Operators of outdoor telecom and server cabinets want to open doors by remote permission, and stop handing out keys. They need an electromagnetic swinghandle lock with key override: a folding door lever that a controller releases, and that a key still frees when power is lost.

The technician, often gloved, frees the lever, swings it out and turns it a quarter turn to drive the cabinet's own cam or rods. Folding it back must lock it without current or key. A release signal that nobody uses must leave the lock shut when it ends. The technician must see that release is on, and the controller must know whether the lever is shut. The keyhole must be shielded from weather and idle hands. Exposed metal must be earthed to the painted steel door. This is a mid-priced product: cost matters, but not above security.

| Subject | Target or limit |
|---|---|
| Volume | 20,000 a year |
| Door | one cut-out 25 x 150 mm, sheet 1 to 5 mm |
| Cam | 8 x 8 mm square, seat 18 mm behind the door's outer face, M6 screw |
| Front | at most 50 x 200 mm, standing 20 mm proud |
| Depth behind the door's outer face | at most 40 mm |
| Mass without cable | at most 700 g |
| Supply | 12 V DC, at most 1 A; 30 s on, 90 s off; none at rest |
| Hand force to free the lever | at most 30 N |
| Finger room behind the freed end | at least 50 mm |
| Pull on the locked lever's free end | 300 N |
| Turning torque | 10 N m |
| Climate | -20 to +50 °C, front IP65 |
| Plastics round live parts | UL 94 V-0 |

## Design

**What a 300 N pull becomes inside**

The lever hinges near the top of the front and hangs down. Its free end is 140 mm from the hinge, so 10 N m takes only about 72 N of hand force. The catch can't sit that far out, because it must pass the cut-out and leave room for a clamp. It holds the lever 78 mm from the hinge, where the pull grows to 300 x 140 / 78 = 540 N.

The cheapest catch is the solenoid's own plunger. With 540 N across it and friction of 0.15 at both catch and guide, it needs 160 N to move, and a solenoid for this supply gives a few newtons. So a separate locking bolt takes the pull and passes it to the dish, and the plunger only lifts the bolt. A return spring and the bolt's weight keep it down, so the lock holds without current.

**Push first, then release**

A user who already pulls on the lever would still jam the bolt. I therefore put a lip on the keeper, the catch plate behind the lock cylinder, and a notch 0.5 mm deep in the bolt. The lift spring holds the lip in the notch. Current alone can't move the bolt clear; the user must press the lever in, which also takes the load off the bolt. The lever can go in by 1.3 degrees, or 1.8 mm at the lip, against the 0.5 mm needed. If nobody pushes, the signal ends and nothing has opened.

The bolt then rises 5 mm and clears the keeper by 0.9 mm. The lift spring throws the lever out until its heel meets the spindle's flange at 30 degrees. On closing, the keeper lifts the bolt by a 45 degree ramp and the bolt drops in front of it.

**A solenoid that goes through a 25 mm slot**

The solenoid is 30 x 16 x 14 mm. Across the door it is wider than the cut-out. Pointing backward from behind the keeper's pocket, it would end 19 + 30 = 49 mm behind the door's face, over the 40 mm limit. Lying along the door it ends at 33 mm.

The bolt is cranked round to meet it. Its stem runs 3.5 mm from the plunger's line, so the push hardly cocks it. The return spring gives 0.13 N/mm x 3.8 mm = 0.5 N at rest and 1.1 N at full stroke; the bolt adds about 0.1 N. The solenoid is rated at 3 N at the start. I estimate 1.9 N with a hot coil, still to be tested. A coned pole and a flux tube round the plunger's tail are there to hold the force over the stroke.

**A key that does not need the bolt**

A cylinder above the spindle would be easy to reach, but it could not be linked to the bolt: the bearing boss is 24.7 mm wide in a 25 mm cut-out. The cylinder therefore sits in the lever. The key turns the keeper by 90 degrees, and its lip, an arc about the plug, leaves the notch sideways. This works even with a bolt that is stuck down.

A cover slides 24 mm down a dovetail to bare the keyhole, and an M3 screw secures it. The barrel's flats lie in a socket 8.5 mm deep, which resists a screwdriver forced into the keyway.

**Turning the customer's cam**

The lever drives a fork on the spindle through a 4 mm spring pin. At 10 N m each cheek takes about 10 / 0.0094 = 1.06 kN, which bends its root at about 185 MPa. Toughened 42CrMo4 yields at about 750 MPa or more as bar, four times that; the moulded steel's value is to be confirmed. The fork stands in the weather, so the spindle is zinc plated and passivated.

Behind the door a stop washer sits on the 8 mm square. Its two lugs meet shoulders on the dish's boss at 0 and 90 degrees. Refitted a quarter turn on, it suits a door of the other hand.

**Zinc in front, nylon behind**

With the lever locked, about 240 N acts at the hinge. Just above the cylinder that bends the lever by 240 N x 78 mm = 18.7 N m, on a section modulus of about 110 mm³: 170 MPa. Moist glass-filled nylon bears about 110 MPa, so it loses. Die-cast zinc yields at about 220 MPa at room temperature but less at +50 °C, so the pull must be tested hot too. Dish, lever and cover are die cast in zinc, which also gives tapped posts and a bearing in one piece and can be earthed. Dish and lever are cored from behind to hold the mass down. They need draft, a reamed bore, a milled dovetail, and masking of fits and threads before black powder coating.

The other processes follow from 20,000 a year:

- **Spindle:** metal injection moulded with fork and square; journal, groove and thread are turned.
- **Bolt, keeper, stop washer:** pressed and sintered, resin sealed and plated. Bolt and keeper are hardened. Each has an outline and a few levels that punches can form.
- **Housing and lid:** PA6-GF30 V0, with 1.8 mm walls and 0.6 degree draft. The bolt's window is formed between the mould halves, without a slide.
- **Clamp brackets:** drawn from 1.5 mm S355 sheet.
- **Springs and earthing clip:** wound or bent from stainless wire.
- **Door gasket and pocket seal:** die cut from 2 mm foam.

**Five ways in for water**

- **Door:** 2 mm foam in a 1.4 mm groove, squeezed 30%.
- **Spindle:** an O-ring of 1.5 mm cord in a 1.25 mm gap, 17%.
- **Cylinder:** a 1 mm cord under its head in 0.8 mm, 20%.
- **Window under the lever:** a foam ring 8 mm high, squeezed to 6 mm. At the ring's lower end the lever dips another 2.3 mm when pressed, so a 2 mm sheet would stop it. A ring twice as high as wide is foamed in a mould.
- **Lamp:** bonded into its hole.

The pocket has its own foam seal against the dish, and the recess drains at its lower end.

**Gripping and earthing a painted door**

The only opening is the cut-out, so two brackets straddle it from behind, each drawn up by an M5 screw into the dish. On a 5 mm door the screw still has 6 mm of thread; on a 1 mm door the bracket clears the post by 0.5 mm. A spring-wire clip on the boss reaches 0.6 mm past the cut-out's edge and is meant to scrape through the paint; the resistance of this earth path, and of the lever's own through its greased hinge and spindle, is to be tested.

**Circuit and bought parts**

A small board carries a diode against swapped cores, a flyback diode, the lamp's resistor and a reed contact, which a magnet in the lever closes. The board's parts aren't in the model yet; the reed's place and switching point are to be settled with them. The lamp is fed with the solenoid, so it shows that release is on; whether it can be seen in sunlight is to be tested. The solenoid has a self-resetting 130 °C cut-out in case the controller leaves it on. Cylinder with key, lamp, magnet, O-rings, screws, cable and grommet are also bought.

**Order of assembly**

1. Fit gasket, seals and earthing clip to the dish.
2. Build up the lever with cylinder, keeper, magnet and cover, then pin on the spindle with its O-ring and lift spring.
3. Solder solenoid, lamp and cable to the board and varnish it. Lay bolt and return spring into the housing, tilted by 17 degrees, then solenoid, board, grommet and cable tie.
4. Set the housing on the dish and bond in the lamp.
5. Hold the bolt up and put the spindle through the dish. Add stop washer, spacer and cam screw.
6. Close the lid with four M4 screws. The brackets go on at the door.

**Check against the brief**

| Target | Verdict |
|---|---|
| 20,000 a year | processes suit it; not costed |
| Cut-out, sheet 1 to 5 mm | met in size: 24.7 x 149.5 mm; the brackets' strength is to be tested |
| Cam seat | met: 8 mm square, M6, 18 mm with up to 0.3 mm of end float |
| Front | met: 42 x 175 mm, 16 mm proud; the lever overhangs the dish by 4.5 mm |
| Depth | met: 35.6 mm, over the screw heads |
| Mass | met: about 580 g |
| Supply | met: 0.74 A, about 0.88 A at -20 °C, none at rest; rated for 33% duty against 25%; coil heat at +50 °C to be tested |
| Hand force | to be tested; estimate 15 N |
| Finger room | met: about 70 mm at 30 degrees |
| 300 N pull | to be tested on the whole chain |
| 10 N m | to be tested; spindle 185 MPa |
| Climate, IP65 | to be tested; the front can be tight only with the lever shut |
| V-0 | housing and lid: met by their grade; coil insulation, board, cable, grommet and cable tie: to be confirmed |

Some weak spots stay open, and the buyer has yet to answer on them. The reed senses the lever, not the bolt. The housing is unsealed inside the cabinet. The cam must swing sideways or up, because a clamp screw and the housing stand below the spindle. Whether a rod running down clears them isn't shown; I need the buyer's cam and rod drawings. Key opening first needs a 2 mm hexagon key, which the buyer must agree to, and the cover screw can be lost, so it needs a retainer. Cam and clamp screws aren't captive either, and replacing the lock takes tools and an open door; the buyer must say whether that will do.

design.py (build123d, millimetres) builds the pieces and their assembly, and ends with product, the parts list, where each made piece names the folder of its shop programs. Its other words: bodies: what moves as one, the first standing still; joins: how the copies of a body hold; joints: a tree, each at 0 in the pose drawn; after: joints that move first; holds_by: the pair that keeps a setting, or hand, or load; flexible: thin and springy; stops: copies that meet at the end of a range; followers: pushed along until they touch; springs: their two ends; cables: drawn only; order: each copy with the way it comes from, and how far; show: about six seconds of the product at work; stands: false if it is held, hung or bolted down; mounted: what a wall, door or bench holds; comes_out: pulls right out; bends: pressed aside as the other moves; part_of: the larger machine; in_place: wound, tied or threaded where it sits; yearly: how many are made in a year; spec: the ratings, loads, sizes and flows of such a product; turn: leaves its place by turning; aside: pushed off its place meanwhile; tools: tool points with their payload. Part 1 of 2:

FILE: design.py
"""Electromagnetic swinghandle lock with key override, 12 V."""

from math import cos, radians, sin, tan

from build123d import *


# The lock's own frame: x across, y up from the dish's lower end, z out of the door's face.
DOOR = Plane((0, 0, 4.5), x_dir=(0, -1, 0), z_dir=(-1, 0, 0)).location
SUB, KEEP = Mode.SUBTRACT, Mode.INTERSECT
SIDES = (1, -1)
DRAFT, CORE_DRAFT, MOULD_DRAFT = 1, 2, 0.6  # die castings outside and inside; mouldings
WALL, FLOOR_R = 1.8, 0.5
PIVOT, HINGE_Z = 135, 4.5  # the spindle's axis, and the hinge pin's height on it
LOCK_Y = 48.5  # the cylinder's axis
LIFT, PUSH, TURN = 30, 1.3, 90  # the lever's angles: out, in and round
STROKE = 5  # of solenoid and bolt

# Dish
DISH_W, DISH_L, DISH_R, RIM_Z = 42, 170, 3.5, 4.2
CREST_W, CREST_Z, CREST_FOOT = 34, 10, 23.5
RECESS_W, RECESS_HEAD_R, FLOOR_Z = 31.4, 12, 6
RECESS_BEND = (130, 124)  # where the recess widens
WELL = [(11.25, FLOOR_Z), (11.1, 2.5), (9.9, -1), (9.8, -3)]  # radius and height, round the ball
WELL_Z = WELL[-1][1]
LEAD_IN = [(8.1, WELL_Z), (7, -4.9)]  # for the O-ring
RELIEF_W, RELIEF_Z, DRAIN_W, DRAIN_Y, DRAIN_Z = RECESS_W + 0.2, 7.6, 10, 11.5, 3.9  # the crest is cut away for the lever's tail, pressed in and to one side
HOLLOW_W, HOLLOW_L, HOLLOW_Z = 30.6, 158.6, 4.5
GROOVE_IN, GROOVE_W, GROOVE_Z, GASKET_T = 32.8, 3.4, 1.4, 2
BOSS_D, BOSS_Z, COLLAR_D, BORE_D = 24.2, -16, 26.4, 15
STOP_ANGLE, STOP_Z = 67.5, -14.3  # the boss is cut down this far each way for the washer's two lugs
CUTOUT_W, CUTOUT_L, SPIGOT_PLAY, SPIGOT_Z = 25, 150, 0.5, -2  # mates with the trade's 25 x 150 door cut-out
WINDOW_W, WINDOW_Y = 20.2, (38, 60)
SEAL_Y, SEAL_W, SEAL_T, SEAL_Z = (38, 68), 3, GASKET_T, GROOVE_Z  # the gasket's foam, between dish and housing; the door presses its rim as it does the gasket
PLINTH_W, PLINTH_Y, PLINTH_Z = 19.4, (60.3, 67.6), 0.4  # inside that seal: it spreads the load of the bolt's pad past the lever seal's well
FOAM_W, FOAM_T, FOAM_Z = 4, 8, 2.5  # round the window; the shut lever squeezes it by a quarter
LED_Y, LED_Z, LED_HOLE, LED_SEAT = 154, 4.9, 3.35, 4.3  # the hole at its narrowest, with room for the powder coat
POST_D, POST_Z = 7.4, -7
CLAMP_Y, CLAMP_POST_D, CLAMP_POST_Z = (106.5, 16), 9, -8
BRIDGE_Z, BRIDGE_RIB, BRIDGE_Y, BRIDGE_TOP = 1.4, 2.8, 3.4, [(5, -7.5), (12.3, -0.6), (12.4, 0.2)]  # floor and ribs that carry each clamp post to the rim
WIRE_WAY, WIRE_WAY_W = 14.5, 1.4  # the lamp's wires lie between the ends of these ribs and the wall
TAP_Z, DRILL_Z = 3.2, 4.4  # where the dish's threads and drilled holes end

# Lever and cover
LEVER_W, FACE_Z, BEVEL, TAIL_Y = 29.7, 16, 1, 10.2
SKIRT_Z, SKIRT_Y, NECK_Z, TAIL_Z, TAIL_RAMP = 8.5, (26, 129.1), 7.3, 10.8, 22  # the back deepens toward the neck; lifted, the shoulders swing clear over the crest
NECK_W, SHOULDER_Y = 17, (124, 129)
BALL_R, HEEL, BALL_BACK = 10.3, 5.5, (130.1, -0.5)
THROAT = [(11.4, NECK_Z + 0.5), (10.4, 5.9), (10.1, 4.2), (9.6, 1.8), (8.6, BALL_BACK[1])]  # radius and height
NECK = [(135, 8.75, 16.35), (131.5, 9.2, 16.45), (128, 11.2, 16.75), (124.5, 18.5, 17.1), (121, 28, 17.7), (117.5, 37, 18.6), (114, 46, 19.5)]  # y, radius, crown
CHANNEL_W, CHANNEL_Y, CHANNEL_Z, RIB_X, RIB_W, HEAD_CORE_D = 23.4, (66, 117.5), 13.7, 4, 2.7, 7.8
FORK_W, FORK_GAP, FORK_R, FORK_PLAY = 11.4, 7.2, 4.5, 0.3
GRIPS = [[(16, 0), (16, 1.8), (15, 1.8), (12.3, 0)], [(7.4, 0), (7, 1.3), (4.8, 1.3), (4.4, 0)]]  # y and depth of the notches behind the tail
NICKS, GRIP_X = [[(8, 0), (6.2, 1), (5.7, 0)]], 12  # the same on the cover
SLOT_W, SLOT_TOP, SLOT_ARC, SLOT_R, SLOT_Z = 19.7, 63.3, 15, 1.5, 13
DOVETAIL_W, DOVETAIL_Y, DOVETAIL_D, DOVETAIL_ANGLE, FLANK_PLAY = 22.2, 58, 8, 60, 0.2
COVER_PLAY = 0.35  # the seam has room for two powder coats
COVER_Z, COVER_TRAVEL = 13.35, 24
LUG_W, LUG_T, LUG_Y, LUG_Z, LUG_AXIS = 7, 2.4, 0.5, 7.5, 10.3  # the M3 screw that secures the cover; an angled key reaches it beside the door
LUG_HOLE, LUG_TAP, LUG_DRILL = 3.2, 6.6, 7.6
STOP_PIN_Y, STOP_PIN_Z, STOP_PIN_D, STOP_PIN_L = 29.5, 10.4, 2, 4
PAD_X, PAD_Y, PAD_Z, PAD_D, PAD_T = 5.5, 18, 11.95, 5, 2  # foam pads that brake the cover
MAGNET_AT, MAGNET_D, MAGNET_T = (-6.5, 85, 8.7), 10, 3  # closes the reed contact when the lever is home

# Spindle, washer, springs
PIN_D, PIN_L, PIN_HOLE = 4, 20, 4.15
FLANGE_D, FLANGE_Z, JOURNAL_D, JOURNAL_Z = 19.2, HINGE_Z - HEEL, 14.88, -13.2
RING_ID, RING_CORD, RING_Z, RING_GROOVE = 12.5, 1.5, -7, 2
SQUARE, SQUARE_D, SQUARE_Z, SQUARE_DRAFT = 8, 10.6, -20.8, 0.5  # mates with the trade's cams, 8 x 8 square with M6
CAM_TAP, CAM_DRILL = 12, 15.5
WASHER_D, WASHER_Z, CAM_SEAT_Z, HUB_D, WASHER_LUG_R, KEY_PLAY = 24.4, -16.3, -18, 14.6, 8.8, 0.1
SPACER = (11, 14, 3)  # bore, outside, thickness; it is taken out when the cam is fitted
COIL_WIRE, COIL_R, COIL_PITCH, COIL_TURNS, COIL_LEGS, COIL_PRELOAD = 1.3, 4.2, 1.35, 4.25, (8, 9), 62
SLEEVE = (4.3, 6.5, 7)  # bore, outside, length: the coil's arbor on the hinge pin
LEG_HOLE_D, LEG_HOLE_Z = 1.7, -4
CLIP_WIRE, CLIP_X, CLIP_Z, CLIP_SPAN, CLIP_R, CLIP_LEG, CLIP_KINK, CLIP_TIP = 1, 10, -13, 15, 2, 7, 40, 3.5
CLIP_SLOT, CLIP_LIP = 1.3, 7.4

# Cylinder, keeper and bolt: inside the lock
BARREL_D, BARREL_FLATS, BARREL_Z, HEAD_D, HEAD_Z, SEAT_Z = 12, 10.6, -3, 16.5, 12.8, 11.3
PLUG_D, PLUG_TAIL, NUT_AF, NUT_T = 8, (7.2, 5.8), 14, 2.5
HEAD_CORD, HEAD_GLAND_D, HEAD_GLAND = 1, 14.5, 0.8
SOCKET_D, SOCKET_Z, SOCKET_WAIST, SOCKET_PLAY, THREAD_Z = 17, 2, 6, 0.15, 3.5  # the lever's boss, which keys the barrel's plain flats against a forced turn
KEEPER_R, KEEPER_W, KEEPER_REACH, KEEPER_Z, KEEPER_T, LIP_R, LIP_H = 5.2, 9, 9.3, -8.8, 3.5, 7.7, 1
BOLT_W, BOLT_Z, BOLT_PLAY, BOLT_TIP, BOLT_NOSE, BOLT_TOP, TOOTH_Z = 5, (-1.9, -8.8), 0.2, LOCK_Y + 5.2, 1.6, 90.8, -8.3
NOTCH_Y, ARM_Y, ARM_Z, CRANK_Z = (54.9, 58.9), (69.5, 74.4), -28.6, (-15, -18)
STEM_Z, STEM_T, BOLT_TILT = -23.5, 3, 17  # the bolt is cranked, so that its stem and spring lie nearly in line with the plunger; it is put in tilted
SPRING_D, SPRING_WIRE, SPRING_COILS, SPRING_FREE, SPRING_L = 7, 0.45, 10, 17.8, 14

# Key
KEY_T, BLADE_L, BLADE_W, KEY_NECK_L, KEY_NECK_W = 1.8, 12.7, 4.2, 2.9, 7.5
KEY_L, BOW_W, BOW_END_W, BOW_R, KEY_HOLE, KEY_HOLE_X = 36.7, 17.6, 16, 1.8, 5, 32.2
KEY_TIP_Z = 36.7
DIMPLE_FIRST, DIMPLE_STEP, DIMPLE_ROW, DIMPLE_ANGLE = 2.2, 1.3, 0.8, 90
DIMPLES = [(-DIMPLE_FIRST - k * DIMPLE_STEP, DIMPLE_ROW * (-1) ** (k + 1), d) for k, d in enumerate((1.4, 2.2, 0.5, 1.3, 2.3, 2.2, 1.3))]

# Housing and lid
BOX_W, BOX_Y, BOX_R = 24, (24, 98), 3
SEAM = [(-10, -30), (67.5, -30), (70.5, -27), (110, -27)]  # y and z of the joint
LID_BACK = [(110, -31), (86.5, -31), (76.5, -35.5), (-10, -35.5)]
SCREW_X, SCREW_Y, SCREW_SEAT, SCREW_L, SCREW_HOLE = 8.3, (94.3, 27.7), (-29.7, -33), (30, 35), 4.4
CORNER = 7.8  # the square that a corner screw takes
ROOT_R, SHUT_OFF = WALL / 2, 5  # the housing's inside corners, and the lean of steel that shuts on steel
POCKET_W, POCKET_Y, POCKET_Z = WINDOW_W, (WINDOW_Y[0], 59), -17.7
SILL_Y, SOLENOID_Z = 66, POCKET_Z - 1.4  # the sill carries the bolt over its whole stroke
GUIDE_W, RIB_Z = BOLT_W + 2 * BOLT_PLAY, -25
YOKE_W, YOKE_Y, YOKE_Z, YOKE_TOOTH = 12, (88.2, 91.4), -26.4, 2.4  # guides the bolt's stem and seats its spring
TONGUE_W, TONGUE_Z, WIRE_X, WIRE_D = 7.6, -28.8, 1.8, 1.2
CABLE_D, CABLE_Z, GROMMET_HOLE = 4, -28.5, 6
GROMMET_D = 9
TIE_W, TIE_T, TIE_HEAD = 2.5, 1, (5, 4.7, 3.6)  # the cable's pull stop
SOLENOID_L, SOLENOID_W, SOLENOID_H, SOLENOID_T, SOLENOID_AXIS, PLUNGER_D, PUSH_PIN_D = 30, 16, 14, 1.2, 7.9, 5.5, 2
SOLENOID_Y, CUT_OUT = POCKET_Y[0] + 0.05, (2.4, 5.4, 13.5)  # the thermal cut-out is taped to the coil, away from the wires
WINDING_D, POLE_Z, CONE_D, CONE_ANGLE = 12, 21, (5, 2.4), 30  # 1100 turns of 0.21 wire; plunger and fixed core meet in a cone
PLUNGER_BORE, FLUX_TUBE_D, FLUX_TUBE_L = PLUNGER_D + 0.2, 7.3, 5  # the frame's tube surrounds the plunger's tail over the whole stroke
BOARD_L, BOARD_W, BOARD_T, BOARD_X, BOARD_Y = 18.6, 23, 1.2, -5.1, 78.6  # parts and wires face the wall, away from the bolt
BOARD_Z = -WALL - BOARD_W / 2
PAD_PITCH, CABLE_PADS, LOAD_PADS = 3.6, -8.5, 0  # the two rows of wire holes

# Clamp bracket
BRACKET_W, BRACKET_H, BRACKET_DEEP, BRACKET_R, BRACKET_BEND, BRACKET_T = 42, 15, 9, 3.2, 3, 1.5
BRACKET_NOTCH, BRACKET_HOLE, DOOR_T = (11.8, 17.5, 5), 5.5, 2.7  # from, to and depth; a door of 1 to 5, clamped at 1.5 N m a screw


def draw(outline, z0, z1, draft, mode=Mode.ADD, end_r=0):
    """Extrudes an outline from z0 to z1; it narrows on the way by the draft, and may end in a radius."""
    body = Solid.extrude(outline.face().moved(Pos(0, 0, z0)), (0, 0, z1 - z0))
    if draft:
        body = body.draft(body.faces() - body.faces().filter_by(Plane.XY), Plane((0, 0, z0), z_dir=(0, 0, z1 - z0)), draft)
    if end_r:
        body = body.fillet(end_r, body.faces().sort_by(Axis.Z)[-1 if z1 > z0 else 0].edges())
    add(body, mode=mode)


def pad(xs, ys, z0, z1, draft, r=0, mode=Mode.ADD, end_r=0):
    """A drafted block; a number for xs is a centred width."""
    x0, x1 = xs if isinstance(xs, tuple) else (-xs / 2, xs / 2)
    with BuildSketch() as outline:
        with Locations(((x0 + x1) / 2, sum(ys) / 2)):
            RectangleRounded(abs(x1 - x0), abs(ys[1] - ys[0]), r) if r else Rectangle(abs(x1 - x0), abs(ys[1] - ys[0]))
    draw(outline.sketch, z0, z1, draft, mode, end_r)


def peg(x, y, d, z0, z1, draft, mode=Mode.ADD):
    """A drafted boss or core pin."""
    with BuildSketch() as outline:
        with Locations((x, y)):
            Circle(d / 2)
    draw(outline.sketch, z0, z1, draft, mode)


def across(points, xs=60, mode=Mode.ADD):
    """A side profile of (y, z) points, extruded over xs."""
    x0, x1 = sorted(xs) if isinstance(xs, tuple) else (-xs / 2, xs / 2)
    with BuildSketch(Plane.YZ.offset(x0)) as profile:
        Polygon(*points, align=None)
    return extrude(profile.sketch, x1 - x0, dir=(1, 0, 0), mode=mode)


def turned(points, x=0, y=0, mode=Mode.ADD):
    """A profile of (radius, z) points, revolved about the upright through x, y."""
    with BuildSketch(Plane((x, y, 0), (1, 0, 0), (0, -1, 0))) as profile:
        Polygon((0, points[0][1]), *[p for p in points if p[0]], (0, points[-1][1]), align=None)
    return revolve(profile.sketch, Axis((x, y, 0), (0, 0, 1)), mode=mode)


def tapped(d, pitch, tap, drill):
    """A blind thread that runs from z = 0 down, with its drilled core and point."""
    core = (d - pitch) / 2
    with BuildPart() as hole:
        turned([(d / 2, 0), (d / 2, -tap), (core, -tap), (core, -drill), (0, -drill - core * tan(radians(20)))])
    return hole.part


def corners(size, reach=13):
    """The four squares of the corner screws, from `size` inside the box to x = reach, each with 0 for top or 1 for bottom."""
    out = reach - BOX_W / 2
    ends = ((BOX_Y[1] - size, BOX_Y[1] + out), (BOX_Y[0] - out, BOX_Y[0] + size))
    return [((s * (BOX_W / 2 - size), s * reach), ys, k) for s in SIDES for k, ys in enumerate(ends)]


def double_d(d, flats, play=0):
    with BuildSketch() as outline:
        Circle((d + play) / 2)
        Rectangle(flats + play, 2 * d, mode=KEEP)
    return outline.sketch


def centred(length):
    return (DISH_L - length) / 2, (DISH_L + length) / 2


def grown(ys, by):
    return ys[0] - by, ys[1] + by


SCREWS = [(s * SCREW_X, y) for y in SCREW_Y for s in SIDES]
DISH_THREADS = [(x, y, POST_Z, 4, 0.7) for x, y in SCREWS] + [(0, y, CLAMP_POST_Z, 5, 0.8) for y in CLAMP_Y]


def bridge(y):
    """A thicker floor and two ribs, deepest at the clamp post."""
    with BuildPart() as ribs:
        for s in SIDES:
            pad(2 * WIRE_WAY - WIRE_WAY_W, grown((y + s * BRIDGE_Y,) * 2, BRIDGE_RIB / 2), BRIDGE_Z, BRIDGE_TOP[0][1], DRAFT)
        with BuildSketch(Plane.XZ) as side:
            half = [*BRIDGE_TOP, (HOLLOW_W, BRIDGE_TOP[-1][1]), (HOLLOW_W, BRIDGE_Z)]
            Polygon(*half, *[(-x, z) for x, z in half[::-1]], align=None)
        extrude(side.sketch, DISH_L, both=True, mode=KEEP)
        pad(HOLLOW_W + 1, grown((y, y), CLAMP_POST_D), BRIDGE_Z, HOLLOW_Z, -CORE_DRAFT)
    return ribs.part


def dish_casting():
    with BuildPart() as dish:
        lean = RIM_Z * tan(radians(DRAFT))
        for z, inset in ((0, 0), (RIM_Z, lean)):
            with BuildSketch(Plane((0, DISH_L / 2, z))):
                RectangleRounded(DISH_W - 2 * inset, DISH_L - 2 * inset, DISH_R - inset)
        with BuildSketch(Plane((0, (PIVOT + CREST_FOOT) / 2, CREST_Z))):
            RectangleRounded(CREST_W, PIVOT - CREST_FOOT + CREST_W, CREST_W / 2 - 0.2)
        loft(ruled=True)
        # the cored back and the gasket's groove
        outer = GROOVE_IN + 2 * GROOVE_W
        pad(outer, centred(DISH_L - DISH_W + outer), 0, GROOVE_Z, CORE_DRAFT, 2.5, SUB)
        pad(GROOVE_IN, centred(DISH_L - DISH_W + GROOVE_IN), GROOVE_Z, 0, CORE_DRAFT, 1.5)
        pad(HOLLOW_W, centred(HOLLOW_L), 0, HOLLOW_Z, CORE_DRAFT, 1, SUB, FLOOR_R)
        top = centred(HOLLOW_L)[1] + 0.5
        across([(LED_Y, HOLLOW_Z), (top, HOLLOW_Z - WALL), (top, HOLLOW_Z)], HOLLOW_W + 1)
        pad(DRAIN_W + 2 * WALL, (5, DRAIN_Y), HOLLOW_Z, DRAIN_Z - WALL, CORE_DRAFT)
        for y, way in zip(centred(CUTOUT_L - SPIGOT_PLAY), SIDES):
            pad(CUTOUT_W - SPIGOT_PLAY, (y, y + way * (WALL + 0.3)), HOLLOW_Z, SPIGOT_Z, CORE_DRAFT, 0.6)
        # posts, the seal's frame and the pad on which the bolt bears
        pad(HOLLOW_W + 1, (SCREW_Y[1] + 2.6, SEAL_Y[1] + SEAL_W + 0.5), HOLLOW_Z, SEAL_Z, CORE_DRAFT)
        for y in CLAMP_Y:
            add(bridge(y))
        for x, y, z, d, _ in DISH_THREADS:
            peg(x, y, (POST_D if d == 4 else CLAMP_POST_D) + 0.4, HOLLOW_Z, z, DRAFT)
            peg(x, y, d - 1, z, 2, CORE_DRAFT, SUB)
        pad(PLINTH_W, PLINTH_Y, SEAL_Z, PLINTH_Z, CORE_DRAFT, 1.5)
        pad(BOLT_W, (WINDOW_Y[1] + 0.5, SILL_Y - 0.5), SEAL_Z, -WALL, CORE_DRAFT, 0.6)
        peg(0, LED_Y, LED_SEAT + 2 * WALL, HOLLOW_Z, LED_Z - 1, CORE_DRAFT)
        # bearing boss with its stop shoulders and the clip's slot
        peg(0, PIVOT, COLLAR_D, HOLLOW_Z, 0.5, CORE_DRAFT)
        peg(0, PIVOT, BOSS_D + 0.5, 0.5, BOSS_Z, DRAFT)
        for s in SIDES:
            with BuildSketch() as sector:
                Polygon((0, PIVOT), *[(s * 20 * cos(radians(a)), PIVOT + s * 20 * sin(radians(a))) for a in (-STOP_ANGLE, 0, STOP_ANGLE)], align=None)
            draw(sector.sketch, BOSS_Z, STOP_Z, 0, SUB)
        slot = (CLIP_X - CLIP_SLOT / 2, CLIP_X + CLIP_SLOT / 2)
        pad(slot, (PIVOT - 12, PIVOT + 12), STOP_Z, CLIP_Z + CLIP_WIRE / 2, CORE_DRAFT, mode=SUB)
        for s in SIDES:
            pad((CLIP_X, 14), (PIVOT + s * CLIP_LIP / 2, PIVOT + s * 12), STOP_Z, CLIP_Z + CLIP_WIRE / 2, CORE_DRAFT, mode=SUB)
            bend = PIVOT + s * (CLIP_SPAN / 2 - CLIP_R)
            across([(bend, CLIP_Z), (bend, CLIP_Z + CLIP_WIRE / 2), (bend + s * 3, CLIP_Z + 4), (bend + s * 3, CLIP_Z)], (slot[0] + 0.1, 14), SUB)
        # the lever's recess
        with BuildSketch() as recess:
            with BuildLine():
                half = [(RECESS_HEAD_R, PIVOT), (RECESS_HEAD_R, RECESS_BEND[0]), (RECESS_W / 2, RECESS_BEND[1]), (RECESS_W / 2, CREST_FOOT)]
                mirror(FilletPolyline(*half, radius=10), Plane.YZ)
                CenterArc((0, PIVOT), RECESS_HEAD_R, 0, 180)
                CenterArc((0, CREST_FOOT), RECESS_W / 2, 180, 180)
            make_face()
        draw(recess.sketch, CREST_Z, FLOOR_Z, CORE_DRAFT, SUB, FLOOR_R)
        pad(RELIEF_W, (0, CREST_FOOT), CREST_Z, RELIEF_Z, CORE_DRAFT, mode=SUB)
        pad(DRAIN_W, (-2, DRAIN_Y), CREST_Z, DRAIN_Z, CORE_DRAFT, 1, SUB)
        turned(WELL + LEAD_IN, 0, PIVOT, SUB)
        peg(0, PIVOT, BORE_D - 0.5, BOSS_Z, LEAD_IN[1][1], CORE_DRAFT, SUB)
        pad(WINDOW_W + 2 * FOAM_W + 0.6, grown(WINDOW_Y, FOAM_W + 0.3), FLOOR_Z, FOAM_Z, CORE_DRAFT, FOAM_W + 1.6, SUB)
        pad(WINDOW_W + 0.2, grown(WINDOW_Y, 0.1), FOAM_Z, SEAL_Z, CORE_DRAFT, 1.5, SUB)
        peg(0, LED_Y, LED_SEAT, LED_Z - 1, LED_Z + 1, CORE_DRAFT, SUB)
        peg(0, LED_Y, LED_HOLE, LED_Z + 1, CREST_Z, -CORE_DRAFT, SUB)
    return dish.part


def make_dish():
    with BuildPart() as dish:
        add(dish_casting())
        peg(0, PIVOT, BORE_D, BOSS_Z, WELL_Z, 0, SUB)
        for x, y, z, d, pitch in DISH_THREADS:
            with Locations(Location((x, y, z), (180, 0, 0))):
                add(tapped(d, pitch, TAP_Z - z, DRILL_Z - z), mode=SUB)
    return dish.part


def lever_bar():
    """The bevelled bar that lever and cover share."""
    with BuildPart() as bar:
        with BuildSketch() as plan:
            with BuildLine():
                top = PIVOT + BALL_R
                half = [(LEVER_W / 2, TAIL_Y), (LEVER_W / 2, SHOULDER_Y[0]), (NECK_W / 2, SHOULDER_Y[1]), (NECK_W / 2, top)]
                mirror(FilletPolyline(*half, radius=4), Plane.YZ)
                Line((-NECK_W / 2, top), (NECK_W / 2, top))
                CenterArc((0, TAIL_Y), LEVER_W / 2, 180, 180)
            make_face()
        draw(plan.sketch, HINGE_Z, FACE_Z, DRAFT)
        chamfer(bar.faces().sort_by(Axis.Z)[-1].edges(), BEVEL)
    return bar.part

def slot_outline(play):
    """The cover's tongue, or with no play its slot in the lever."""
    with BuildSketch() as outline:
        with BuildLine():
            x, r = SLOT_W / 2 - play, SLOT_ARC - play
            y = SLOT_TOP - SLOT_ARC + (r * r - x * x) ** 0.5
            Polyline((x, y), (x, 5), (-x, 5), (-x, y))
            RadiusArc((-x, y), (x, y), r)
        make_face()
        fillet(outline.vertices().group_by(Axis.Y)[-1], SLOT_R - play)
    return outline.sketch


def notches(profiles, z, mode):
    for profile in profiles:
        for s in SIDES:
            across([(y, z + deep) for y, deep in profile], (s * GRIP_X, s * 20), mode)


LEVER_BACK = [(-10, TAIL_Z), (TAIL_RAMP, TAIL_Z), (SKIRT_Y[0], SKIRT_Z), (CHANNEL_Y[0] - 1, SKIRT_Z), (SKIRT_Y[1], NECK_Z), BALL_BACK]
LEG_X = -COIL_PITCH * COIL_TURNS / 2
DOVETAIL_H = (DOVETAIL_W - SLOT_W) / 2 * tan(radians(DOVETAIL_ANGLE))


def lever_casting():
    with BuildPart() as neck:
        for y, r, crown in NECK:
            with BuildSketch(Plane((0, y, crown - r), (0, 0, -1), (0, 1, 0))):
                Circle(r)
        loft()
        y, r, crown = NECK[0]
        with Locations(Plane((0, y, crown - r), (0, 0, -1), (0, 1, 0))):
            Sphere(r, arc_size1=0, align=(Align.CENTER, Align.CENTER, Align.MIN))
        pad(40, (-10, NECK[-1][0]), 0, 17, 0)
    with BuildPart() as throat:  # carries the ball on under the neck
        turned(THROAT, 0, PIVOT)
        pad(NECK_W - 1, (PIVOT - 2 * BALL_R, BALL_BACK[0] + 1), NECK_Z + 1, BALL_BACK[1], CORE_DRAFT, mode=KEEP)
    with BuildPart() as lever:
        add(lever_bar())
        add(neck.part, mode=KEEP)
        with Locations(Plane((0, PIVOT, HINGE_Z), (0, -1, 0), (1, 0, 0))):
            Sphere(BALL_R)
        # the back, with the heel that stops the lift
        heel = [(PIVOT + (HEEL + (z - HINGE_Z) * cos(radians(LIFT))) / sin(radians(LIFT)), z) for z in (BALL_BACK[1], FLOOR_Z)]
        across([*LEVER_BACK, *heel, (heel[1][0], -10), (-10, -10)], mode=SUB)
        add(throat.part)
        notches(GRIPS, TAIL_Z, SUB)
        # the cover's seat
        draw(slot_outline(0), FACE_Z, SLOT_Z, 0, SUB)
        pad(40, (-10, TAIL_Y), FACE_Z, SLOT_Z, 0, mode=SUB)
        pad(LUG_W + 1, (-10, LUG_Y), 0, FACE_Z, 0, mode=SUB)
        # the cored back and its bosses
        pad(CHANNEL_W, (TAIL_RAMP - 2, WINDOW_Y[0] - FOAM_W - 0.6), SKIRT_Z, TAIL_Z, CORE_DRAFT, 1.5, SUB, FLOOR_R)
        pad(2 * RIB_X - RIB_W, (CHANNEL_Y[0], PIVOT - THROAT[0][0] - 0.8), NECK_Z, CHANNEL_Z, CORE_DRAFT, 1.5, SUB, FLOOR_R)
        for s in SIDES:
            pad((s * (RIB_X + RIB_W / 2), s * CHANNEL_W / 2), CHANNEL_Y, NECK_Z, CHANNEL_Z, CORE_DRAFT, 1.5, SUB, FLOOR_R)
            peg(s * (RIB_X + RIB_W / 2 + 2), CHANNEL_Y[1] + RIB_W + 2.3, 4.4, NECK_Z, CHANNEL_Z - 1, CORE_DRAFT, SUB)
        with BuildPart(mode=SUB):  # the fork's pocket
            roof, width = HINGE_Z + FORK_R + 0.6, FORK_W + 2 * FORK_PLAY + 0.3
            pad(width, (PIVOT - 5.4, PIVOT + 7.4), BALL_BACK[1], roof, DRAFT, 1)
            across([(PIVOT + 8, HINGE_Z - 3), (PIVOT + 8, roof), (PIVOT + 3.8, roof)], mode=SUB)
        peg(0, PIVOT - 0.5, HEAD_CORE_D, roof, CHANNEL_Z - 0.3, CORE_DRAFT, SUB)
        pad(grown((-LEG_X, -LEG_X), 1.2), (PIVOT - COIL_LEGS[1] - 2, PIVOT - 4), BALL_BACK[1], HINGE_Z + COIL_R + COIL_WIRE / 2, CORE_DRAFT, 0.6, SUB)
        peg(*MAGNET_AT[:2], MAGNET_D + 4, CHANNEL_Z, MAGNET_AT[2], CORE_DRAFT)
        peg(*MAGNET_AT[:2], MAGNET_D + 0.5, NECK_Z, MAGNET_AT[2] + MAGNET_T, CORE_DRAFT, SUB)
        for s in SIDES:
            peg(s * PAD_X, PAD_Y, PAD_D + 0.6, SLOT_Z, PAD_Z, CORE_DRAFT, SUB)
        peg(0, STOP_PIN_Y, 5.5, TAIL_Z, STOP_PIN_Z, CORE_DRAFT)
        pad(LUG_W - 1, (LUG_Y, LUG_Y + LUG_DRILL + 2), TAIL_Z, LUG_Z + 0.1, DRAFT, 0.8)
        # the cylinder's seat, with the gland of its O-ring
        peg(0, LOCK_Y, HEAD_D + 0.5, SLOT_Z, SEAT_Z, CORE_DRAFT, SUB)
        peg(0, LOCK_Y, HEAD_GLAND_D, SEAT_Z, SEAT_Z - HEAD_GLAND, CORE_DRAFT, SUB)
        peg(0, LOCK_Y, SOCKET_D, SKIRT_Z, SOCKET_Z, DRAFT)
        for z in (SEAT_Z - HEAD_GLAND, SOCKET_Z):
            draw(Pos(0, LOCK_Y) * double_d(BARREL_D, BARREL_FLATS, SOCKET_PLAY), SOCKET_WAIST, z, -DRAFT, SUB)
    return lever.part


def make_lever():
    with BuildPart() as lever:
        add(lever_casting())
        pad(DOVETAIL_W, (-10, DOVETAIL_Y), SLOT_Z, SLOT_Z + DOVETAIL_H + 0.3, 90 - DOVETAIL_ANGLE, DOVETAIL_D / 2, SUB)
        peg(0, STOP_PIN_Y, STOP_PIN_D, STOP_PIN_Z, SLOT_Z, 0, SUB)
        with Locations(Location((0, PIVOT, HINGE_Z), (0, 90, 0))):
            Cylinder(PIN_D / 2, 3 * BALL_R, mode=SUB)
        with Locations(Location((0, LUG_Y, LUG_AXIS), (90, 0, 0))):
            add(tapped(3, 0.5, LUG_TAP, LUG_DRILL), mode=SUB)
    return lever.part


def cover_casting():
    with BuildPart() as cover:
        add(lever_bar())
        pad(40, (-10, TAIL_Y - 0.2), COVER_Z, FACE_Z, 0, mode=KEEP)
        draw(slot_outline(COVER_PLAY), COVER_Z, FACE_Z, 0)
        wing = DOVETAIL_W - 2 * FLANK_PLAY - 2 * (COVER_Z - SLOT_Z) / tan(radians(DOVETAIL_ANGLE))
        pad(wing, (5, DOVETAIL_Y - 1), COVER_Z, SLOT_Z + DOVETAIL_H + 0.6, 90 - DOVETAIL_ANGLE, DOVETAIL_D / 2)
        notches(NICKS, COVER_Z, SUB)
        # the screw's lug and the stop pin's groove
        pad(LUG_W, (LUG_Y - LUG_T, LUG_Y), COVER_Z, LUG_Z, DRAFT, 0.6)
        pad(STOP_PIN_D + 1, (STOP_PIN_Y - 2, STOP_PIN_Y + COVER_TRAVEL + STOP_PIN_D / 2 + 0.1), COVER_Z, STOP_PIN_Z + STOP_PIN_L + 0.4, CORE_DRAFT, 1.2, SUB)
    return cover.part


def make_cover():
    with BuildPart() as cover:
        add(cover_casting())
        with Locations(Location((0, LUG_Y, LUG_AXIS), (90, 0, 0))):
            Cylinder(LUG_HOLE / 2, 3 * LUG_T, mode=SUB)
    return cover.part


def spindle_body(journal):
    """Flange, fork and square, on a journal of (radius, z) points."""
    with BuildPart() as spindle:
        turned([(FLANGE_D / 2 - 0.1, FLANGE_Z), (FLANGE_D / 2, WELL_Z), *journal])
        with BuildSketch() as square:
            Rectangle(SQUARE, SQUARE)
            Circle(SQUARE_D / 2, mode=KEEP)
        draw(square.sketch, JOURNAL_Z, SQUARE_Z, SQUARE_DRAFT)
        with BuildPart(mode=Mode.PRIVATE) as fork:
            for s in SIDES:
                pad((s * FORK_GAP / 2, s * (FORK_W / 2 + 0.1)), (-FORK_R - 0.15, FORK_R + 0.15), FLANGE_Z, HINGE_Z + FORK_R, DRAFT)
            fillet(fork.edges().filter_by(Axis.X).group_by(Axis.Z)[-1], FORK_R - 0.3)
        add(fork.part)
        peg(LEG_X, COIL_R, LEG_HOLE_D, FLANGE_Z, LEG_HOLE_Z, CORE_DRAFT, SUB)
        with Locations(Location((0, 0, HINGE_Z), (0, 90, 0))):
            Cylinder(PIN_HOLE / 2, 2 * FORK_W, mode=SUB)
    return spindle.part


def make_spindle():
    r, groove = JOURNAL_D / 2, [RING_Z + s * RING_GROOVE / 2 for s in SIDES]
    with BuildPart() as spindle:
        add(spindle_body([(r, WELL_Z), (r, groove[0]), (RING_ID / 2, groove[0]), (RING_ID / 2, groove[1]), (r, groove[1]), (r, JOURNAL_Z + 0.6), (r - 0.3, JOURNAL_Z)]))
        with Locations(Location((0, 0, SQUARE_Z), (180, 0, 0))):
            add(tapped(6, 1, CAM_TAP, CAM_DRILL), mode=SUB)
    return spindle.part


def washer_lugs():
    with BuildSketch() as lugs:
        for s in SIDES:
            Polygon((0, 0), *[(s * 20 * cos(radians(a)), s * 20 * sin(radians(a))) for a in (-STOP_ANGLE, STOP_ANGLE - TURN)], align=None)
        Circle(WASHER_LUG_R, mode=SUB)
        Circle(WASHER_D / 2, mode=KEEP)
    return lugs.sketch


def washer_hole():
    with BuildSketch() as hole:
        RectangleRounded(SQUARE + KEY_PLAY, SQUARE + KEY_PLAY, 0.4)
    return hole.sketch


def make_stop_washer():
    with BuildPart() as washer:
        peg(0, 0, WASHER_D, CAM_SEAT_Z, WASHER_Z, 0)
        peg(0, 0, HUB_D, WASHER_Z, JOURNAL_Z, 0)
        for lug in washer_lugs().faces():
            draw(lug, WASHER_Z, STOP_Z - 0.35, 0)
        draw(washer_hole(), CAM_SEAT_Z, JOURNAL_Z, 0, SUB)
    return washer.part


def coil_path():
    """The lift spring's wire about the hinge pin: a leg in the spindle, the coil, a leg under the lever."""
    coil = Plane((LEG_X, 0, 0), (0, 1, 0), (1, 0, 0)) * Edge.make_helix(COIL_PITCH, COIL_PITCH * COIL_TURNS, COIL_R)
    legs = [Vector(0, 0, -COIL_LEGS[0]), Vector(0, -COIL_LEGS[1], 0)]
    return [Edge.make_line(coil @ 0 + legs[0], coil @ 0), coil, Edge.make_line(coil @ 1, coil @ 1 + legs[1])]


def make_lift_spring():
    first, _, last = coil_path()
    with BuildPart() as spring:
        with Locations(Location((0, 0, 0), (0, 90, 0))):
            Cylinder(COIL_R + COIL_WIRE / 2, COIL_WIRE - 2 * LEG_X)
            Cylinder(COIL_R - COIL_WIRE / 2, COIL_WIRE - 2 * LEG_X, mode=SUB)
        for leg in (first, last):
            with BuildSketch(Plane(leg @ 0, z_dir=leg % 0)):
                Circle(COIL_WIRE / 2 - 0.01)
            extrude(amount=leg.length)
    return spring.part


def clip_points():
    """Corners of the earthing clip's wire; its tips bite the cut-out's edge."""
    kink, reach = CLIP_Z + CLIP_R + CLIP_LEG + CLIP_R * tan(radians(CLIP_KINK / 2)), CLIP_TIP + CLIP_R * tan(radians(CLIP_KINK / 2))
    half = [(CLIP_X + reach * sin(radians(CLIP_KINK)), kink + reach * cos(radians(CLIP_KINK))), (CLIP_X, kink), (CLIP_X, CLIP_Z)]
    return [(x, -CLIP_SPAN / 2, z) for x, z in half] + [(x, CLIP_SPAN / 2, z) for x, z in half[::-1]]


def make_earthing_clip():
    with BuildPart() as clip:
        with BuildLine() as path:
            FilletPolyline(*clip_points(), radius=CLIP_R)
        with BuildSketch(Plane(path.wire() @ 0, z_dir=path.wire() % 0)):
            Circle(CLIP_WIRE / 2)
        sweep(path=path.wire())
    return clip.part


def bracket_form(inset, top, mode=Mode.ADD):
    """The drawn cup's outside, or with an inset of one thickness its inside."""
    pad(BRACKET_W - 2 * inset, grown((0, 0), BRACKET_H / 2 - inset), top, inset - BRACKET_DEEP, 0, BRACKET_R - inset, mode, BRACKET_BEND - inset)


def make_bracket():
    x0, x1, deep = BRACKET_NOTCH
    with BuildPart() as bracket:
        bracket_form(0, 0)
        bracket_form(BRACKET_T, 0, SUB)
        with BuildSketch(Plane.XZ):  # the long walls are cut back, so that only the ends stand on the door
            half = [(x1 + 0.2, 1), (x1, -deep), (x0, -deep), (x0 - deep, -1.5)]
            trim = Polygon(*half, *[(-x, z) for x, z in half[::-1]], align=None)
            fillet(trim.vertices().group_by(Axis.Y)[0], 1)
        extrude(amount=BRACKET_H, both=True, mode=SUB)
        peg(0, 0, BRACKET_HOLE, 0, -BRACKET_DEEP, 0, SUB)
    return bracket.part


def keeper_outline():
    with BuildSketch() as outline:
        Rectangle(KEEPER_W, 20, align=(Align.CENTER, Align.MIN))
        Circle(KEEPER_REACH, mode=KEEP)
        Circle(KEEPER_R)
        Rectangle(KEEPER_W, 40, mode=KEEP)
        fillet([v for v in outline.vertices() if v.Y > 1], 0.5)
    return outline.sketch


def keeper_hole():
    return double_d(*PLUG_TAIL, KEY_PLAY)


def make_keeper():
    back = KEEPER_Z - KEEPER_T
    with BuildPart() as keeper:
        draw(keeper_outline(), back, KEEPER_Z + LIP_H, 0)
        peg(0, 0, 2 * LIP_R, KEEPER_Z, KEEPER_Z + LIP_H, 0, SUB)
        turned([(KEEPER_REACH - 1.3, back), (KEEPER_REACH - 0.3, back + 1), (12, back + 1), (12, 0)], mode=KEEP)  # lead-in
        draw(keeper_hole(), back, KEEPER_Z, 0, SUB)
    return keeper.part


def make_bolt():
    """The tooth hooks behind the keeper's lip: current alone opens nothing until the lever is pressed in."""
    (front, rear), (low, high) = BOLT_Z, ARM_Y
    notch, ramp, stem = KEEPER_Z + LIP_H, front - TOOTH_Z - BOLT_NOSE, [STEM_Z - s * STEM_T / 2 for s in SIDES]
    with BuildPart() as bolt:
        with BuildSketch(Plane.YZ) as profile:
            Polygon((BOLT_TIP, TOOTH_Z), (NOTCH_Y[0], TOOTH_Z), (NOTCH_Y[0], notch), (NOTCH_Y[1], notch), (NOTCH_Y[1], rear),
                    (SILL_Y + 1, rear), (low, CRANK_Z[0]), (low, ARM_Z), (high, ARM_Z), (high, stem[0]), (BOLT_TOP, stem[0]), (BOLT_TOP, stem[1]),
                    (high, stem[1]), (high, CRANK_Z[1]), (low, front), (BOLT_TIP + ramp, front), (BOLT_TIP, TOOTH_Z + BOLT_NOSE), align=None)
            fillet([v for v in profile.vertices() if v.X > SILL_Y], 0.5)
        extrude(amount=BOLT_W / 2, both=True)
    return bolt.part


def make_return_spring():
    with BuildPart() as spring:
        peg(0, 0, SPRING_D, 0, SPRING_L, 0)
        peg(0, 0, SPRING_D - 2 * SPRING_WIRE, 0, SPRING_L, 0, SUB)
    return spring.part


ROOM_Y = (BOX_Y[0] + WALL, BOX_Y[1] - WALL)


def bolt_window(mode):
    """Shut off between the mould's halves, so it needs no slide."""
    pad(GUIDE_W + 1, (POCKET_Y[1] - 1, SILL_Y + 1.6), 0, BOLT_Z[1] - BOLT_PLAY, 3, mode=mode)


def wire_grooves(mode):
    for s in SIDES:
        peg(s * WIRE_X, BOX_Y[1], WIRE_D + 0.9, 0, TONGUE_Z, MOULD_DRAFT, mode)


def cable_notch(z1, mode):
    """The grommet's seat, which widens toward its mouth at z1."""
    with BuildSketch(Plane.XZ.offset(-BOX_Y[0] + 1)) as notch:
        with Locations((0, CABLE_Z)):
            Circle(GROMMET_HOLE / 2)
        r, lean = GROMMET_HOLE / 2, abs(z1 - CABLE_Z) * tan(radians(SHUT_OFF))
        Polygon((r, CABLE_Z), (r + lean, z1), (-r - lean, z1), (-r, CABLE_Z), align=None)
    extrude(notch.sketch, -WALL - 2, mode=mode)

def make_housing():
    deep, rib_y, inner = SEAM[0][1], SOLENOID_Y + SOLENOID_L + 0.25, BOX_W / 2 - 1
    ribs = [((POCKET_Y[0] - WALL, SOLENOID_Y + 0.15), SOLENOID_Z), ((rib_y - 0.15, rib_y + WALL), -WALL)]  # each with the floor of its gap
    with BuildPart() as housing:
        pad(BOX_W, BOX_Y, deep, 0, MOULD_DRAFT, BOX_R)
        pad(BOX_W - 2 * WALL, ROOM_Y, deep, -WALL, MOULD_DRAFT, BOX_R - WALL, SUB)
        # the keeper's pocket, the bolt's sill and yoke, and a rib at each end of the solenoid
        pad(2 * inner, grown(POCKET_Y, WALL), -WALL, SOLENOID_Z, MOULD_DRAFT)
        pad(GUIDE_W + 2 * WALL, (POCKET_Y[1], SILL_Y + 0.05), -WALL, BOLT_Z[1] - BOLT_PLAY - WALL, MOULD_DRAFT)
        pad(YOKE_W, YOKE_Y, -WALL, YOKE_Z, MOULD_DRAFT)
        for ys, _ in ribs:
            pad(2 * inner, ys, -WALL, RIB_Z, MOULD_DRAFT)
        # corner bosses over the dish's posts
        pad(2 * inner, YOKE_Y, -WALL, POST_Z - WALL, MOULD_DRAFT)
        for xs, ys, _ in corners(CORNER + 1.3, inner):
            pad(xs, ys, -WALL, POST_Z - WALL, MOULD_DRAFT, 1)
        for xs, ys, _ in corners(CORNER - 0.4, inner):
            pad(xs, ys, POST_Z - WALL, deep, MOULD_DRAFT, 0.4)
        fillet(housing.edges().filter_by(Edge.is_interior), ROOT_R)
        # ways for plunger and bolt, and seats for solenoid, grommet and board
        for ys, floor in ribs:
            pad(GUIDE_W, grown(ys, ROOT_R + 0.1), floor, RIB_Z, -MOULD_DRAFT, mode=SUB)
        pad(GUIDE_W + 0.1, grown(YOKE_Y, 1), YOKE_Z, STEM_Z + STEM_T / 2 + BOLT_PLAY, MOULD_DRAFT, mode=SUB)
        for s in SIDES:
            pad((s * (SOLENOID_W / 2 + 0.1), s * inner), (LOCK_Y, LOCK_Y + 1.3), SOLENOID_Z, SOLENOID_Z - 3, MOULD_DRAFT)
        pad(GROMMET_D + 0.2, (ROOM_Y[0], ROOM_Y[0] + 1), deep, CABLE_Z + GROMMET_D / 2, MOULD_DRAFT, mode=SUB)
        end = BOARD_Y + BOARD_L / 2
        pad((-inner, BOARD_X + 1.7), (end - 1, BOX_Y[1] - CORNER), -WALL / 2, POST_Z - WALL + 0.5, MOULD_DRAFT)
        for xs, ys, _ in corners(CORNER):
            pad(xs, ys, 0, POST_Z, MOULD_DRAFT, 1.5, SUB)
        for x, y in SCREWS:
            peg(x, y, SCREW_HOLE + 0.4, deep, POST_Z, MOULD_DRAFT, SUB)
        pad((BOARD_X - BOARD_T - 0.8, BOARD_X + 0.3), (end - BOARD_L - 0.3, end + 0.3), RIB_Z, -WALL, MOULD_DRAFT, mode=SUB)
        pad(POCKET_W, POCKET_Y, 0, POCKET_Z, MOULD_DRAFT, 1.5, SUB, ROOT_R)
        bolt_window(SUB)
        # the stepped joint, with the tongue and grooves for the lamp's wires
        across([*SEAM, (SEAM[-1][0], -40), (SEAM[0][0], -40)], mode=SUB)
        pad(TONGUE_W, (ROOM_Y[1], BOX_Y[1] - 0.05), SEAM[-1][1], TONGUE_Z, MOULD_DRAFT)
        wire_grooves(SUB)
        for s in SIDES:
            pad((s * (WIRE_X - WIRE_D / 2), s * (WIRE_X + WIRE_D / 2)), (ROOM_Y[1] - 1, BOX_Y[1] + 1), TONGUE_Z, TONGUE_Z + WIRE_D - 0.1, CORE_DRAFT, mode=SUB)
        cable_notch(deep, SUB)
    return housing.part


def make_lid():
    front, back = SEAM[-1][1], LID_BACK[-1][1]
    with BuildPart() as room:
        pad(BOX_W - 2 * WALL, ROOM_Y, front, back, MOULD_DRAFT, BOX_R - WALL)
        across([(110, 0), *[(y - 0.4, z + WALL) for y, z in LID_BACK], (-10, 0)], mode=KEEP)
        for xs, ys, k in corners(CORNER - 0.4):
            pad(xs, ys, back, front, MOULD_DRAFT, 2.2, SUB)
        for xs, ys, k in corners(CORNER + 1.2):
            pad(xs, ys, back, SCREW_SEAT[k] + 1.3, MOULD_DRAFT, 2.2, SUB)
    with BuildPart() as lid:
        pad(BOX_W, BOX_Y, front, back, MOULD_DRAFT, BOX_R)
        across([*SEAM, *LID_BACK], mode=KEEP)
        add(room.part, mode=SUB)
        for xs, ys, k in corners(CORNER, 16):
            pad(xs, ys, back, SCREW_SEAT[k], CORE_DRAFT, 3, SUB)
        for x, y in SCREWS:
            peg(x, y, SCREW_HOLE + 0.1, front, back, MOULD_DRAFT, SUB)
        pad(TONGUE_W + 0.3, (ROOM_Y[1] - 1, BOX_Y[1] + 1), front, TONGUE_Z - 0.1, MOULD_DRAFT, mode=SUB)
        cable_notch(front, SUB)
        # ribs that hold down bolt, board and solenoid
        with BuildPart(mode=Mode.PRIVATE) as ribs:
            pad(YOKE_TOOTH, (YOKE_Y[0] + 0.2, YOKE_Y[1] - 0.4), back, STEM_Z - STEM_T / 2 - BOLT_PLAY, MOULD_DRAFT)
            pad(grown((BOARD_X - BOARD_T, BOARD_X), 0.8), (BOARD_Y - 1.3, BOARD_Y), back, BOARD_Z - BOARD_W / 2 - 0.1, MOULD_DRAFT)
            for y in (SOLENOID_Y, SOLENOID_Y + SOLENOID_L - SOLENOID_T):
                pad(SOLENOID_W - 4, (y, y + SOLENOID_T), back, SOLENOID_Z - SOLENOID_H, MOULD_DRAFT)
            across([(110, 0), *[(y, z + 1) for y, z in LID_BACK], (-10, 0)], mode=KEEP)
        add(ribs.part)
    return lid.part


def gasket_outline():
    with BuildSketch() as outline:
        for w, r, mode in ((GROOVE_IN + 2 * GROOVE_W - 0.3, 2.5, Mode.ADD), (GROOVE_IN + 0.3, 1.5, SUB)):
            RectangleRounded(w, DISH_L - DISH_W + w, r, mode=mode)
    return outline.sketch


def make_gasket():
    with BuildPart() as gasket:
        extrude(gasket_outline(), GASKET_T)
    return gasket.part


def make_lever_seal():
    with BuildPart() as seal:
        pad(WINDOW_W + 2 * FOAM_W, grown(WINDOW_Y, FOAM_W), 0, FOAM_T, MOULD_DRAFT, FOAM_W + 1.3)
        pad(WINDOW_W + 0.4, grown(WINDOW_Y, 0.2), FOAM_T, 0, MOULD_DRAFT, 1.5, SUB)
    return seal.part


def seal_outline():
    with BuildSketch() as outline:
        for grow, mode in ((SEAL_W, Mode.ADD), (0, SUB)):
            RectangleRounded(WINDOW_W + 2 * grow, SEAL_Y[1] - SEAL_Y[0] + 2 * grow, 1.3 + grow, mode=mode)
    return outline.sketch


def make_seal():
    with BuildPart() as seal:
        extrude(seal_outline(), SEAL_T)
    return seal.part


def make_board():
    with BuildPart() as board:
        pad(BOARD_L, (-BOARD_W / 2, BOARD_W / 2), 0, BOARD_T, 0)
    return board.part


# Bought parts


def key_outline():
    neck, bow, end = -BLADE_L, -BLADE_L - KEY_NECK_L, -KEY_L + 0.7
    with BuildSketch() as outline:
        with BuildLine():
            Polyline((0, 0), (0, BLADE_W / 2), (neck, BLADE_W / 2), (neck, KEY_NECK_W / 2), (bow, KEY_NECK_W / 2), (bow, BOW_END_W / 2))
            ThreePointArc((bow, BOW_END_W / 2), ((bow + end) / 2, BOW_W / 2), (end, BOW_END_W / 2))
            TangentArc((-KEY_L, 0), (end, BOW_END_W / 2), tangent=(0, 1))
            mirror(about=Plane.XZ)
        make_face()
        fillet([v for v in outline.vertices() if abs(v.Y) > BOW_END_W / 2 - 0.1], BOW_R)
        fillet([v for v in outline.vertices() if 1 < abs(v.Y) < KEY_NECK_W / 2 + 0.1], 0.3)
    return outline.sketch


def make_key():
    with BuildPart() as key:
        extrude(key_outline(), KEY_T, dir=(0, 0, 1))
        peg(-KEY_HOLE_X, 0, KEY_HOLE, 0, KEY_T, 0, SUB)
        for x, y, d in DIMPLES:  # the key goes in either way up
            deep = d / 2 / tan(radians(DIMPLE_ANGLE / 2))
            turned([(d / 2, KEY_T), (0, KEY_T - deep)], x, y, SUB)
            turned([(d / 2, 0), (0, deep)], x, -y, SUB)
    return key.part


def make_barrel():
    with BuildPart() as barrel:
        draw(double_d(BARREL_D, BARREL_FLATS), BARREL_Z, SEAT_Z, 0)
        turned([(HEAD_D / 2, SEAT_Z), (HEAD_D / 2, HEAD_Z - 0.4), (HEAD_D / 2 - 0.4, HEAD_Z)])
        turned([(PLUG_D / 2 + 0.05, BARREL_Z), (PLUG_D / 2 + 0.05, SEAT_Z), (PLUG_D / 2 + 0.85, SEAT_Z), (PLUG_D / 2 + 0.85, HEAD_Z)], mode=SUB)
    return barrel.part


PLUG_END = KEEPER_Z - KEEPER_T + 0.3


def make_plug():
    r, clip = PLUG_D / 2, BARREL_Z - 0.05
    with BuildPart() as plug:
        turned([(r + 0.8, HEAD_Z), (r + 0.8, SEAT_Z + 0.05), (r, SEAT_Z + 0.05), (r, clip), (KEEPER_W / 2, clip), (KEEPER_W / 2, KEEPER_Z)])
        draw(double_d(*PLUG_TAIL), KEEPER_Z, PLUG_END, 0)
        pad(KEY_T + 0.15, (-BLADE_W / 2 - 0.1, BLADE_W / 2 + 0.1), HEAD_Z, HEAD_Z - BLADE_L - 0.5, 0, mode=SUB)
        peg(0, 0, 4, PLUG_END, PLUG_END + 9, 0, SUB)
    return plug.part


def make_cylinder_nut():
    with BuildPart() as nut:
        with BuildSketch():
            RegularPolygon(NUT_AF / 2, 6, major_radius=False)
            Circle(BARREL_D / 2, mode=SUB)
        extrude(amount=-NUT_T)
    return nut.part


def pole_cone(z):
    """Radius and height of the cone's foot and tip."""
    foot, tip = (d / 2 for d in CONE_D)
    return [(foot, z), (tip, z + (foot - tip) / tan(radians(CONE_ANGLE / 2)))]


def make_solenoid_frame():
    """Its axis is z; the plunger's tail leaves at z = 0, its pin at the top."""
    with BuildPart() as frame:
        pad(SOLENOID_W, (-SOLENOID_AXIS, SOLENOID_H - SOLENOID_AXIS), 0, SOLENOID_L, 0)
        fillet(frame.edges().filter_by(Axis.X).group_by(Axis.Y)[0], SOLENOID_T)  # the bends of the U
        pad(20, (SOLENOID_T - SOLENOID_AXIS, 20), SOLENOID_T, SOLENOID_L - SOLENOID_T, 0, mode=SUB)
        peg(0, 0, PLUNGER_D, SOLENOID_L, POLE_Z, 0)  # fixed core
        turned(pole_cone(POLE_Z), mode=SUB)
        peg(0, 0, PUSH_PIN_D + 0.2, 0, SOLENOID_L, 0, SUB)
        peg(0, 0, FLUX_TUBE_D, 0, FLUX_TUBE_L, 0)
        peg(0, 0, PLUNGER_BORE, 0, FLUX_TUBE_L, 0, SUB)
    return frame.part


def make_solenoid_coil():
    r, ends = SOLENOID_H - SOLENOID_AXIS, (SOLENOID_T, SOLENOID_L - SOLENOID_T)
    with BuildPart() as coil:
        peg(0, 0, WINDING_D, *ends, 0)
        for z, s in zip(ends, SIDES):
            pad(SOLENOID_W - 0.5, (-r, r), z, z + s, 0)
        thick, wide, long = CUT_OUT
        seat = WINDING_D / 2 - 0.1
        pad((seat, seat + thick), (-wide / 2, wide / 2), (SOLENOID_L - long) / 2, (SOLENOID_L + long) / 2, 0)
        peg(0, 0, PLUNGER_BORE, *ends, 0, SUB)
        peg(0, 0, FLUX_TUBE_D, 0, FLUX_TUBE_L, 0, SUB)
    return coil.part


def make_solenoid_plunger():
    face, r, pin = POLE_Z - STROKE, PLUNGER_D / 2, PUSH_PIN_D / 2
    foot, tip = pole_cone(face)
    with BuildPart() as plunger:
        turned([(r, -2), (r, face), foot, tip, (pin, tip[1]), (pin, SOLENOID_L), (2.2, SOLENOID_L), (2.2, SOLENOID_L + 0.5), (pin, SOLENOID_L + 0.5), (pin, ARM_Y[0] - SOLENOID_Y)])
    return plunger.part


def make_screw(d, length, head_d, head_h):
    """Cross-recessed pan or cheese head screw."""
    with BuildPart() as screw:
        turned([(head_d / 2, head_h), (head_d / 2, 0), (d / 2, 0), (d / 2, 0.12 * d - length), (0.38 * d, -length)])
        fillet(screw.edges().group_by(Axis.Z)[-1], 0.3 * head_h)
        for w, h in ((0.9 * d, 0.25 * d), (0.25 * d, 0.9 * d)):
            pad(w, (-h / 2, h / 2), head_h, 0.4 * head_h, 8, mode=SUB)
    return screw.part


def make_button_screw(d, length, key):
    """ISO 7380."""
    with BuildPart() as screw:
        turned([(0.39 * d, 0.55 * d), (0.86 * d, 0.22 * d), (0.95 * d, 0.08 * d), (0.95 * d, 0), (d / 2, 0), (d / 2, 0.12 * d - length), (0.38 * d, -length)])
        with BuildSketch(Plane.XY.offset(0.55 * d)):
            RegularPolygon(key / 2, 6, major_radius=False)
        extrude(amount=-0.35 * d, mode=SUB)
    return screw.part


def make_flange_bolt(d, length, flats, flange_d, head_h):
    """DIN 6921."""
    with BuildPart() as bolt:
        with BuildSketch():
            RegularPolygon(flats / 2, 6, major_radius=False)
        extrude(amount=head_h)
        turned([(0.54 * flats, head_h), (0.54 * flats + 1.7 * head_h, 0)], mode=KEEP)
        turned([(flats / 2 - 0.2, 2), (flange_d / 2, 1), (flange_d / 2, 0), (d / 2, 0), (d / 2, 0.12 * d - length), (0.38 * d, -length)])
    return bolt.part


def make_hinge_pin():
    with BuildPart() as pin:
        Cylinder(PIN_D / 2 + 0.02, PIN_L)  # sprung against its hole
        chamfer(pin.edges().filter_by(GeomType.CIRCLE), 0.4)
        Cylinder(PIN_D / 2 - 0.8, PIN_L, mode=SUB)
        Box(0.5, PIN_D + 1, PIN_L, align=(Align.CENTER, Align.MAX, Align.CENTER), mode=SUB)
    return pin.part


def make_stop_pin():
    with BuildPart() as pin:
        turned([(0.9, 1.2), (1.75, 0.4), (1.75, 0), (STOP_PIN_D / 2, 0), (STOP_PIN_D / 2, 0.3 - STOP_PIN_L), (0.8, -STOP_PIN_L)])
    return pin.part


def make_ring(bore, outside, thick):
    with BuildPart() as ring:
        peg(0, 0, outside, 0, thick, 0)
        peg(0, 0, bore, 0, thick, 0, SUB)
    return ring.part


def make_o_ring(bore, cord):
    with BuildPart() as ring:
        Torus((bore + cord) / 2, cord / 2)
    return ring.part


def make_magnet():
    with BuildPart() as magnet:
        peg(0, 0, MAGNET_D, 0, MAGNET_T, 0)
        chamfer(magnet.edges().filter_by(GeomType.CIRCLE), 0.2)
    return magnet.part
